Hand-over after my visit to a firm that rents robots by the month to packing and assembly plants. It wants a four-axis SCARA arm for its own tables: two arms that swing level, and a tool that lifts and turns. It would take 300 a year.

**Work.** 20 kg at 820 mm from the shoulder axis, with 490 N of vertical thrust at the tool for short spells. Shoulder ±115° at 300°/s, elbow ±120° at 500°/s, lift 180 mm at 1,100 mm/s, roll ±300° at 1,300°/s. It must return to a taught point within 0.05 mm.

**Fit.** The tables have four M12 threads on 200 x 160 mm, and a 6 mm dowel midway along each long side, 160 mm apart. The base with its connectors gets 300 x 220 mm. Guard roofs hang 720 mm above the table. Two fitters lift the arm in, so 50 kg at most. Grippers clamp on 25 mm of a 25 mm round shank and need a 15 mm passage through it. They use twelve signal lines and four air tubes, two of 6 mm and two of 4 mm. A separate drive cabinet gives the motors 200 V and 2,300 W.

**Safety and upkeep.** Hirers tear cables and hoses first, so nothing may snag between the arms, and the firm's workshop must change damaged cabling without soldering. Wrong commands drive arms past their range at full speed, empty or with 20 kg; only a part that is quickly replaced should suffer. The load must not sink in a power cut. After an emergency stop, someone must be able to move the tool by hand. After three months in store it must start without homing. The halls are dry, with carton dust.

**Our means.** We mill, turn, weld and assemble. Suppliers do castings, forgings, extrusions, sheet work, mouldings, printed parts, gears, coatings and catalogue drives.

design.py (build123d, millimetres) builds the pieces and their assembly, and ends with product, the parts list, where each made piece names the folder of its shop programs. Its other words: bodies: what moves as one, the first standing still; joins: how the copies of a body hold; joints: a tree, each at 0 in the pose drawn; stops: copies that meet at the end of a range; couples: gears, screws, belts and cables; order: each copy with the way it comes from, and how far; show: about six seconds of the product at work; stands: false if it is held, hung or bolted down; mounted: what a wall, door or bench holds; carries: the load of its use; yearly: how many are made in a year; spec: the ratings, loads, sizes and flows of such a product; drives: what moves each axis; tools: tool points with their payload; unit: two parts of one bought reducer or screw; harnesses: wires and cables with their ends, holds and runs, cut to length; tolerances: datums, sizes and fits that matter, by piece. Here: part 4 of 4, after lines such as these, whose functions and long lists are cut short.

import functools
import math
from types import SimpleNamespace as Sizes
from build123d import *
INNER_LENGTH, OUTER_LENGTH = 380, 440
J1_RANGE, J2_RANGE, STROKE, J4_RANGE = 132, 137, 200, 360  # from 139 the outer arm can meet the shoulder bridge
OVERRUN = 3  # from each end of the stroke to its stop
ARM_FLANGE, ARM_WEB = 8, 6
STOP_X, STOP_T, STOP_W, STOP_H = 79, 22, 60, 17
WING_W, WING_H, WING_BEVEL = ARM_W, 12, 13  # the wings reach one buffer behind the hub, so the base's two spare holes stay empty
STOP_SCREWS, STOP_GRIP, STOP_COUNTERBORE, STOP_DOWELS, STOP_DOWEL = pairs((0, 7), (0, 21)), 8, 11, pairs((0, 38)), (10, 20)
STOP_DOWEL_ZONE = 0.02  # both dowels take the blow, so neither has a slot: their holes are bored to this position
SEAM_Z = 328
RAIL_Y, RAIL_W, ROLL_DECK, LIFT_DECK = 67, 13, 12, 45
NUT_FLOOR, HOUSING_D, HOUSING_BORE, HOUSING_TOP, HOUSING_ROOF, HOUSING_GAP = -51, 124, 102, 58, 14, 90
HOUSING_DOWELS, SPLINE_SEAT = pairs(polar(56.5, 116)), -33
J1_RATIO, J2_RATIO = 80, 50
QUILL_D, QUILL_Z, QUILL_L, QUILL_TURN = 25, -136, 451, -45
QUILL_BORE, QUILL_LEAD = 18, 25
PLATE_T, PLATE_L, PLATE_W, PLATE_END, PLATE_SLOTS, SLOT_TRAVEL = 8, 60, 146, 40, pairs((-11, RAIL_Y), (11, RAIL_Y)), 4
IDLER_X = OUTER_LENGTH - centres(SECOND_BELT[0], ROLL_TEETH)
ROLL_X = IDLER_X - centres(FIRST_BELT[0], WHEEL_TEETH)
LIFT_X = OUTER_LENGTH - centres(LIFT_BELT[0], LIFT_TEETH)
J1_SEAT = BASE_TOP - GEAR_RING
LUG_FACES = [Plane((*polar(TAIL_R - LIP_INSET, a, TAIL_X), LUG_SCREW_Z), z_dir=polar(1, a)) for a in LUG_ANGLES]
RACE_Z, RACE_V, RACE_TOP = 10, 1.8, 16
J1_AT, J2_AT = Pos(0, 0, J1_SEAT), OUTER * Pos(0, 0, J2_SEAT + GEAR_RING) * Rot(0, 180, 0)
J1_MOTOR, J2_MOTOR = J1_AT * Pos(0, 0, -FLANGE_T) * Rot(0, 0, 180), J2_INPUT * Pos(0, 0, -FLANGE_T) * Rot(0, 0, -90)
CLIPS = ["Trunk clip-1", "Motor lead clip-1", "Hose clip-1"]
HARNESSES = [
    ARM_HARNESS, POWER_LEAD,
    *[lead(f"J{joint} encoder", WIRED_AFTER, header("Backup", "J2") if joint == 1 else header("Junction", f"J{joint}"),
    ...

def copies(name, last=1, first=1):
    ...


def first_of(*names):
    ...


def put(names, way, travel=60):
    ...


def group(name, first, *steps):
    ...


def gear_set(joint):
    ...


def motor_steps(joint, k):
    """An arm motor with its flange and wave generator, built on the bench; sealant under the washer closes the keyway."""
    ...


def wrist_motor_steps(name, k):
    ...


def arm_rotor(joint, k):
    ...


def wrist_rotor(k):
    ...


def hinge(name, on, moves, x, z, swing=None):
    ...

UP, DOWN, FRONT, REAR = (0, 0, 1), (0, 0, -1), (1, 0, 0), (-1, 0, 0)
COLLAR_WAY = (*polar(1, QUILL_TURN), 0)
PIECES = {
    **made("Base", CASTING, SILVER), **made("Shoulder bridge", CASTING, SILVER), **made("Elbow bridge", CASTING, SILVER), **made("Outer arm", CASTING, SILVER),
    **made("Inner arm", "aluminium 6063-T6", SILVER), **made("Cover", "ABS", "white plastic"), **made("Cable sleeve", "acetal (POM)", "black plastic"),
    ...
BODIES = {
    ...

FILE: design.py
    "inner arm": [*first_of("Inner arm", "Cable guide", "J1 hub", "J2 hub", "J1 hub O-ring", "J2 hub O-ring"), *gear_set("J1")[4:], *gear_set("J2")[4:],
                  *copies("J1 hub screw", 12), *copies("J2 hub screw", 12), *copies("Hub dowel", 2), *copies("Arm bolt", 16), *copies("Cable sleeve", 2),
                  *copies("Clamp ring", 2), *copies("Arm block", 2), *copies("Block dowel", 4), "Stop block-1", *copies("Stop dowel", 2), *copies("Stop block screw", 4), "Access lid-1", *copies("Access screw", 2),
                  "Trunk clip-2", "Clip screw-4", "Earth screw-4", "Clinch nut M4-8", "Clinch nut M4-11", *copies("Guide screw", 4), *copies("Clinch nut M3", 4), *copies("End cap", 2), *copies("Cap screw", 8)],
    "outer arm": [*first_of("Outer arm", "Elbow bridge", "Elbow lid", "J2 motor flange", "J2 flange O-ring", "Harness stand", "Junction board", "Spline nut ring", "Ball nut ring", "Nut housing",
                            "Bearing housing", "Lift belt", "First roll belt", "Second roll belt", "User panel", "Release button", "Button nut", "Cover", "Nose cup", "Nose bumper"), *gear_set("J2")[:4],
                  "Arm motor stator-2", "Arm motor encoder-2", "Input seal-2", "Earth screw-2", "User socket-2", "Dust cap-1", "Circlip-1", "Outer spacer-1", "Quill guard-1", *copies("Clip post", 3, 2), *CLIPS[1:], *copies("Clip screw", 3, 2), *copies("Clip bolt", 2), *copies("Stand clip", 2), *copies("Clinch nut M4", 10, 9), *copies("Housing dowel", 2),
                  *copies("Arm motor screw", 8, 5), *copies("J2 ring screw", 16), *copies("J2 flange screw", 8), *copies("Elbow buffer", 2), *copies("Riser liner", 2), *copies("Cup screw", 3), *copies("Riser dowel", 2), *copies("Jack nut", 4, 3),
                  *copies("Riser screw", 2), *copies("Lid screw", 12, 7), *copies("Belt hatch", 2), *copies("Hatch screw", 4), *copies("Bracket screw", 4), *copies("Standoff", 8, 5),
                  *copies("Board screw", 8, 5), *copies("Spline ring screw", 6), *copies("Ball ring screw", 6), *copies("Housing screw", 3), *copies("Bearing outer ring", 2),
                  *copies("Motor plate", 2), *copies("Wrist motor stator", 2), *copies("Holding brake", 2), *copies("Wrist motor encoder", 2), *copies("Wrist motor screw", 8),
                  *copies("Slot washer", 12), *copies("Slot screw", 12), *copies("Tension post", 6), *copies("Tension screw", 6), *copies("Jack screw", 4, 3), *copies("Air union 6", 4, 3),
                  *copies("Air union 4", 4, 3), *copies("Union nut", 8, 5), *copies("Clinch nut M4", 7, 4), *copies("Cover screw", 6)],
    "J2 rotor": arm_rotor("J2", 2),
    "spline nut": ["Spline nut-1", "Roll pulley-1", *copies("Pulley screw", 6)],
    "quill": ["Quill-1", "Quill retainer-1", *copies("Stop collar", 2), *copies("Collar screw", 2)],
    "ball nut": ["Ball nut-1", "Lift pulley-1", "Quill bumper-1", *copies("Pulley screw", 12, 7)],
    "intermediate shaft": [*first_of("Intermediate shaft", "Intermediate key", "Intermediate pulley", "Intermediate pinion", "Bearing spacer"), *copies("Bearing inner ring", 2), "Guide washer-3", "End washer-1", *copies("Shaft end screw", 6, 5)],
    "roll rotor": wrist_rotor(1),
    "lift rotor": wrist_rotor(2),
}
PRESSED = {
    "Base-1": copies("Post dowel", 2), "J1 hub-1": ["Hub dowel-1"], "J2 hub-1": ["Hub dowel-2"], "J1 motor flange-1": ["Input seal-1"], "J2 motor flange-1": ["Input seal-2"],
    "Cable guide-1": [*copies("Clinch nut M3", 4), "Clinch nut M4-8", "Clinch nut M4-11"], "Connector panel-1": ["Clinch nut M4-3", *copies("Clinch nut M3", 14, 7)],
    "Board tray-1": [*copies("Standoff", 4), *copies("Clinch nut M3", 6, 5), *copies("Clinch nut M4", 2)], "Harness stand-1": [*copies("Standoff", 8, 5), *copies("Clinch nut M4", 10, 9)],
    "User panel-1": copies("Clinch nut M4", 7, 4), "Outer arm-1": [*copies("Tension post", 6), *copies("Housing dowel", 2), *copies("Riser dowel", 2), *copies("Elbow buffer", 2), "Riser liner-2"],
    "Elbow bridge-1": ["Riser liner-1"], "User socket-2": ["Dust cap-1"], "Stop block-1": copies("Stop dowel", 2), "Stop screw-1": ["Joint buffer-1"], "Arm block-1": copies("Block dowel", 2), "Arm block-2": copies("Block dowel", 4, 3),
}
ORDER = [
    {"put": ["Base-1"]}, put(copies("Post dowel", 2), UP),
    # each hub takes its dowel on the bench, so that no press force goes through a gear
    *[group(f"J{k} hub", f"J{k} hub-1", put(f"Hub dowel-{k}", way)) for k, way in ((1, UP), (2, DOWN))],
    motor_steps("J1", 1), put("@J1 motor", UP, 230), put(copies("J1 ring screw", 16), UP), put("J1 hub O-ring-1", UP), put("@J1 hub", UP),
    put(copies("J1 hub screw", 12), UP),
    put("Joint buffer-1", (0, -1, 0)), put("Stop screw-1", UP, 90), put("Sole lid-1", DOWN), put(copies("Sole screw", 4), DOWN),
    group("guide", "Cable guide-1", put(copies("Clinch nut M3", 4), DOWN), put(["Clinch nut M4-8", "Clinch nut M4-11"], UP)),
    group("stop block", "Stop block-1", put(copies("Stop dowel", 2), UP)),
    group("inner arm", "Inner arm-1", put("@guide", FRONT, 390), put(copies("Guide screw", 4), UP), put("Arm block-1", REAR, 110), put("Arm block-2", FRONT, 110), put(copies("Block dowel", 2), UP), put(copies("Block dowel", 4, 3), DOWN),
          put("@stop block", DOWN), put(copies("Stop block screw", 4), DOWN), put("End cap-1", REAR), put(copies("Cap screw", 4), REAR), put("End cap-2", FRONT), put(copies("Cap screw", 8, 5), FRONT)),
    put("@inner arm", UP), put("Cable sleeve-1", UP), put("Clamp ring-1", UP), put(copies("Arm bolt", 8), UP, 90),
    motor_steps("J2", 2),
    # the ball nut never leaves its shaft; the spline nut's balls are caged
    group("quill", ["Quill-1", "Ball nut ring-1", "Ball nut-1"], put("Lift pulley-1", DOWN, 200), put(copies("Pulley screw", 12, 7), DOWN, 200), put("Quill bumper-1", UP, 240)),
    group("shaft", "Intermediate shaft-1", put("Intermediate key-1", FRONT), put("Intermediate pinion-1", DOWN), put("Guide washer-3", DOWN), put("Shaft end screw-5", DOWN), put("Intermediate pulley-1", UP, 90)),
    group("intermediate stage", "Bearing housing-1", put(["Bearing outer ring-1", "Bearing inner ring-1"], UP, 70), put("@shaft", DOWN, 70), put(["Bearing spacer-1", "Outer spacer-1"], UP),
          put(["Bearing outer ring-2", "Bearing inner ring-2"], UP), put("Circlip-1", UP), put("End washer-1", UP), put("Shaft end screw-6", UP)),
    group("outer arm", "Outer arm-1", put(gear_set("J2"), UP, 90), put(copies("J2 ring screw", 16), UP), put("@J2 motor", UP, 90), put(copies("J2 flange screw", 8), UP, 160),
          put("J2 hub O-ring-1", DOWN), put("@J2 hub", DOWN), put([*copies("J2 hub screw", 12), *copies("Riser dowel", 2), *copies("Elbow buffer", 2)], DOWN), put("Riser liner-2", UP, 90)),
    put("@outer arm", UP), put("Cable sleeve-2", DOWN), put("Clamp ring-2", DOWN), put(copies("Arm bolt", 16, 9), DOWN, 90),
    put("Shoulder bridge-1", UP), put([*copies("Post screw", 3), "Clip post-1"], UP, 90),
    group("elbow bridge", "Elbow bridge-1", put("Riser liner-1", DOWN, 100)), put("@elbow bridge", DOWN, 80), put(copies("Riser screw", 2), UP, 90),
    put(["Spline nut ring-1", "Spline nut-1"], UP, 110), put(copies("Spline ring screw", 6), UP, 80), put("Roll pulley-1", UP), put(copies("Pulley screw", 6), UP),
    *[step for k in range(1, 7) for step in (group(f"tensioner {k}", f"Tension post-{k}", put(f"Tension screw-{k}", FRONT)), put(f"@tensioner {k}", UP))],
    # the endless belts are looped over their pulleys with the plates slid in, before the quill goes in
    put("@intermediate stage", UP, 110), *wrist_motor_steps("roll", 1), {"put": ["Second roll belt-1", "First roll belt-1"], "in_place": "wound"},
    put(copies("Housing dowel", 2), UP, 80), put("Nut housing-1", UP, 120), put(copies("Housing screw", 3), DOWN),
    *wrist_motor_steps("lift", 2), {"put": ["Lift belt-1"], "in_place": "wound"}, put(copies("Slot washer", 12), UP), put(copies("Slot screw", 12), UP), put(copies("Clip post", 3, 2), UP, 140),
    group("nose cup", "Nose cup-1", put("Nose bumper-1", DOWN)), put("@nose cup", DOWN), put(copies("Cup screw", 3), DOWN),
    put("@quill", UP, 260), put(copies("Ball ring screw", 6), UP), put("Stop collar-1", DOWN), put("Collar screw-1", COLLAR_WAY),

    group("stand", "Harness stand-1", put(copies("Standoff", 8, 5), DOWN, 20), put(copies("Clinch nut M4", 10, 9), REAR)),
    put("@stand", UP, 160), put([*copies("Bracket screw", 2), "Earth screw-2"], UP, 160), put("Junction board-1", UP), put(copies("Board screw", 8, 5), UP),
    group("user panel", "User panel-1", put(copies("Clinch nut M4", 7, 4), DOWN), put(["User socket-2", "Release button-1"], UP), put(copies("Jack screw", 4, 3), UP),
          put([*copies("Air union 6", 4, 3), *copies("Air union 4", 4, 3)], UP), put([*copies("Union nut", 8, 5), *copies("Jack nut", 4, 3), "Button nut-1"], DOWN)),
    put("@user panel", UP, 260), put(copies("Bracket screw", 4, 3), UP),
    put([CLIPS[0], CLIPS[2]], UP, 140), put(CLIPS[1], (0, -1, 0)), put(copies("Clip screw", 3), UP, 140),
    put("Trunk clip-2", DOWN), put(["Clip screw-4", "Earth screw-4"], DOWN),
    *[put(clip, UP, 150) for clip in copies("Stand clip", 2)], put(copies("Clip bolt", 2), FRONT, 12),
    group("tray", "Board tray-1", put(copies("Standoff", 4), DOWN), put(copies("Clinch nut M3", 6, 5), UP), put(copies("Clinch nut M4", 2), FRONT, 90),
          put("Cell holder-1", DOWN), put(copies("Holder screw", 2), DOWN), put(copies("Backup cell", 4), DOWN), put("Backup board-1", UP), put(copies("Board screw", 4), UP)),
    group("connector panel", "Connector panel-1", put(copies("Clinch nut M3", 14, 7), FRONT), put(["Clinch nut M4-3", "Power socket-1", "Signal socket-1", "User socket-1"], REAR),
          put([*copies("Socket screw", 8), *copies("Jack screw", 2)], REAR), put(copies("Jack nut", 2), FRONT), put([*copies("Air union 6", 2), *copies("Air union 4", 2)], REAR),
          put([*copies("Union nut", 4), "Earth screw-1", "Tie post-1"], FRONT), put("Tie post screw-1", REAR), put("@tray", FRONT), put(copies("Tray screw", 2), REAR)),
    put("Earth screw-3", REAR), put("@connector panel", REAR, 100), put(copies("Panel screw", 6), REAR),
    group("shoulder lid", "Shoulder lid-1", put(["Lamp base-1", "Lamp dome-1"], UP), put("Lamp nut-1", DOWN)),
    put("@shoulder lid", UP), put(copies("Lid screw", 6), UP), put("Elbow lid-1", DOWN), put(copies("Lid screw", 12, 7), DOWN),
    put("Access lid-1", DOWN), put(copies("Access screw", 2), DOWN),
    put(copies("Belt hatch", 2), DOWN), put(copies("Hatch screw", 4), DOWN),
    # the collar is slid past the groove while the spiral ring is wound in, and drawn up against it; the cover's guard then passes over it
    put("Stop collar-2", UP), put("Quill retainer-1", UP), put("Collar screw-2", COLLAR_WAY),
    group("cover", "Cover-1", put("Quill guard-1", UP, 120)), put("@cover", UP, 330), put([*copies("Cover screw", 4), "Dust cap-1"], UP), *[put(f"Cover screw-{k}", face.z_dir) for k, face in enumerate(LUG_FACES, 5)],
]
REACH, LIFT_PEAK = INNER_LENGTH + OUTER_LENGTH, 490
TOOL_AT = [REACH, 0, SEAM_Z + QUILL_Z]

product = {
    "name": "Four-axis SCARA arm, 20 kg, 820 mm",
    "yearly": 300,
    "pieces": PIECES,
    "bodies": BODIES,
    "joins": [*[[copy, host, "press"] for host, pressed in PRESSED.items() for copy in pressed], *[[collar, "Quill-1", "clamp"] for collar in copies("Stop collar", 2)],
              *[[can, "Cell holder-1", "clamp"] for can in copies("Backup cell", 4)], ["Quill bumper-1", "Ball nut-1", "glue"], ["Nose bumper-1", "Nose cup-1", "glue"], ["Quill guard-1", "Cover-1", "glue"],
              *[[block, "Inner arm-1", "glue"] for block in copies("Arm block", 2)]],
    "joints": [
        hinge("J1", "base", "inner arm", 0, J1_SEAT + RACE_Z, J1_RANGE),
        hinge("J2", "inner arm", "outer arm", INNER_LENGTH, J2_AT.position.Z - RACE_Z, J2_RANGE),
        hinge("J4", "outer arm", "spline nut", REACH, SEAM_Z + SPLINE_SEAT, J4_RANGE),
        {"name": "J3", "type": "slide", "on": "spline nut", "moves": "quill", "at": [REACH, 0, SEAM_Z + SPLINE_SEAT], "axis": [0, 0, 1], "range": [-STROKE, 0]},
        hinge("J1 rotor", "base", "J1 rotor", 0, J1_MOTOR.position.Z),
        hinge("J2 rotor", "outer arm", "J2 rotor", INNER_LENGTH, J2_MOTOR.position.Z),
        hinge("ball nut", "outer arm", "ball nut", REACH, SEAM_Z + HOUSING_TOP),
        hinge("lift rotor", "outer arm", "lift rotor", INNER_LENGTH + LIFT_X, SEAM_Z + LIFT_DECK + PLATE_T),
        hinge("intermediate shaft", "outer arm", "intermediate shaft", INNER_LENGTH + IDLER_X, SEAM_Z + ROLL_DECK + PLATE_T),
        hinge("roll rotor", "outer arm", "roll rotor", INNER_LENGTH + ROLL_X, SEAM_Z + ROLL_DECK + PLATE_T),
    ],
    "stops": [{"joint": "J3", "at": OVERRUN, "between": ["Stop collar-1", "Nose bumper-1"]}, {"joint": "J3", "at": -STROKE - OVERRUN, "between": ["Stop collar-2", "Quill bumper-1"]}],
    "couples": [
        {"follows": "J1 rotor", "drive": "J1", "ratio": J1_RATIO + 1, "between": ["J1 wave generator-1", "J1 circular spline-1"], "unit": True},
        {"follows": "J2 rotor", "drive": "J2", "ratio": -J2_RATIO - 1, "between": ["J2 wave generator-1", "J2 flexspline-1"], "unit": True},
        # the ball nut also turns one to one with J4, or the quill would climb 25 a turn
        {"follows": "ball nut", "drive": "J3", "ratio": -360 / QUILL_LEAD, "between": ["Ball nut-1", "Quill-1"], "unit": True},
        {"follows": "lift rotor", "drive": "ball nut", "between": ["Motor pulley-2", "Lift pulley-1"], "belt": "Lift belt-1"},
        {"follows": "intermediate shaft", "drive": "J4", "between": ["Intermediate pinion-1", "Roll pulley-1"], "belt": "Second roll belt-1"},
        {"follows": "roll rotor", "drive": "intermediate shaft", "between": ["Motor pulley-1", "Intermediate pulley-1"], "belt": "First roll belt-1"},
    ],
    "drives": [  # J1 and J2 are limited by motor, gear torque and input speed, J3 and J4 by their belts; each gear's bearing may carry 580 N m
        {"joint": "J1", "by": ["Arm motor stator-1", "Arm motor rotor-1"], "rated": 140, "peak": 390, "speed": 350, "brake": False},
        {"joint": "J2", "by": ["Arm motor stator-2", "Arm motor rotor-2"], "rated": 88, "peak": 260, "speed": 560, "brake": False},
        {"joint": "J3", "by": ["Wrist motor stator-2", "Wrist motor rotor-2"], "rated": 400, "peak": LIFT_PEAK, "speed": 1250, "brake": True, "with": "J4"},
        {"joint": "J4", "by": ["Wrist motor stator-1", "Wrist motor rotor-1"], "rated": 12.5, "peak": 26, "speed": 1500, "brake": True},
    ],
    "tools": [{"on": "Quill-1", "at": TOOL_AT, "payload_kg": 20}],
    "carries": [{"on": ["Quill-1"], "newtons": 196}],
    "tolerances": {piece: {"features": [{"at": [x + dx, y, z], "size": "H7", "position": STOP_DOWEL_ZONE} for dx, y in STOP_DOWELS]}
                   for piece, x, z in (("Inner arm", STOP_X, ARM_FLANGE / 2), ("Stop block", 0, WING_H / 2))},
    "harnesses": HARNESSES,
    "order": ORDER,
    "show": [
        {"light": True, "seconds": 0.2},
        {"move": {"J1": -70, "J2": 75, "J4": -90}, "seconds": 1}, {"move": {"J3": -170}, "seconds": 0.6}, {"move": {"J3": 0}, "seconds": 0.6},
        {"move": {"J1": 65, "J2": -80, "J4": 270}, "seconds": 1.5}, {"move": {"J3": -170}, "seconds": 0.6}, {"move": {"J3": 0}, "seconds": 0.6},
        {"move": {"J1": 0, "J2": 0, "J4": 0}, "seconds": 1},
    ],
    "stands": False,
    "mounted": ["Base-1"],
    "spec": {"grams": 40000, "volts": 200, "watts": 2300,
             "loads": [{"on": "Quill-1", "newtons": LIFT_PEAK, "way": list(DOWN), "at": TOOL_AT}]},
}
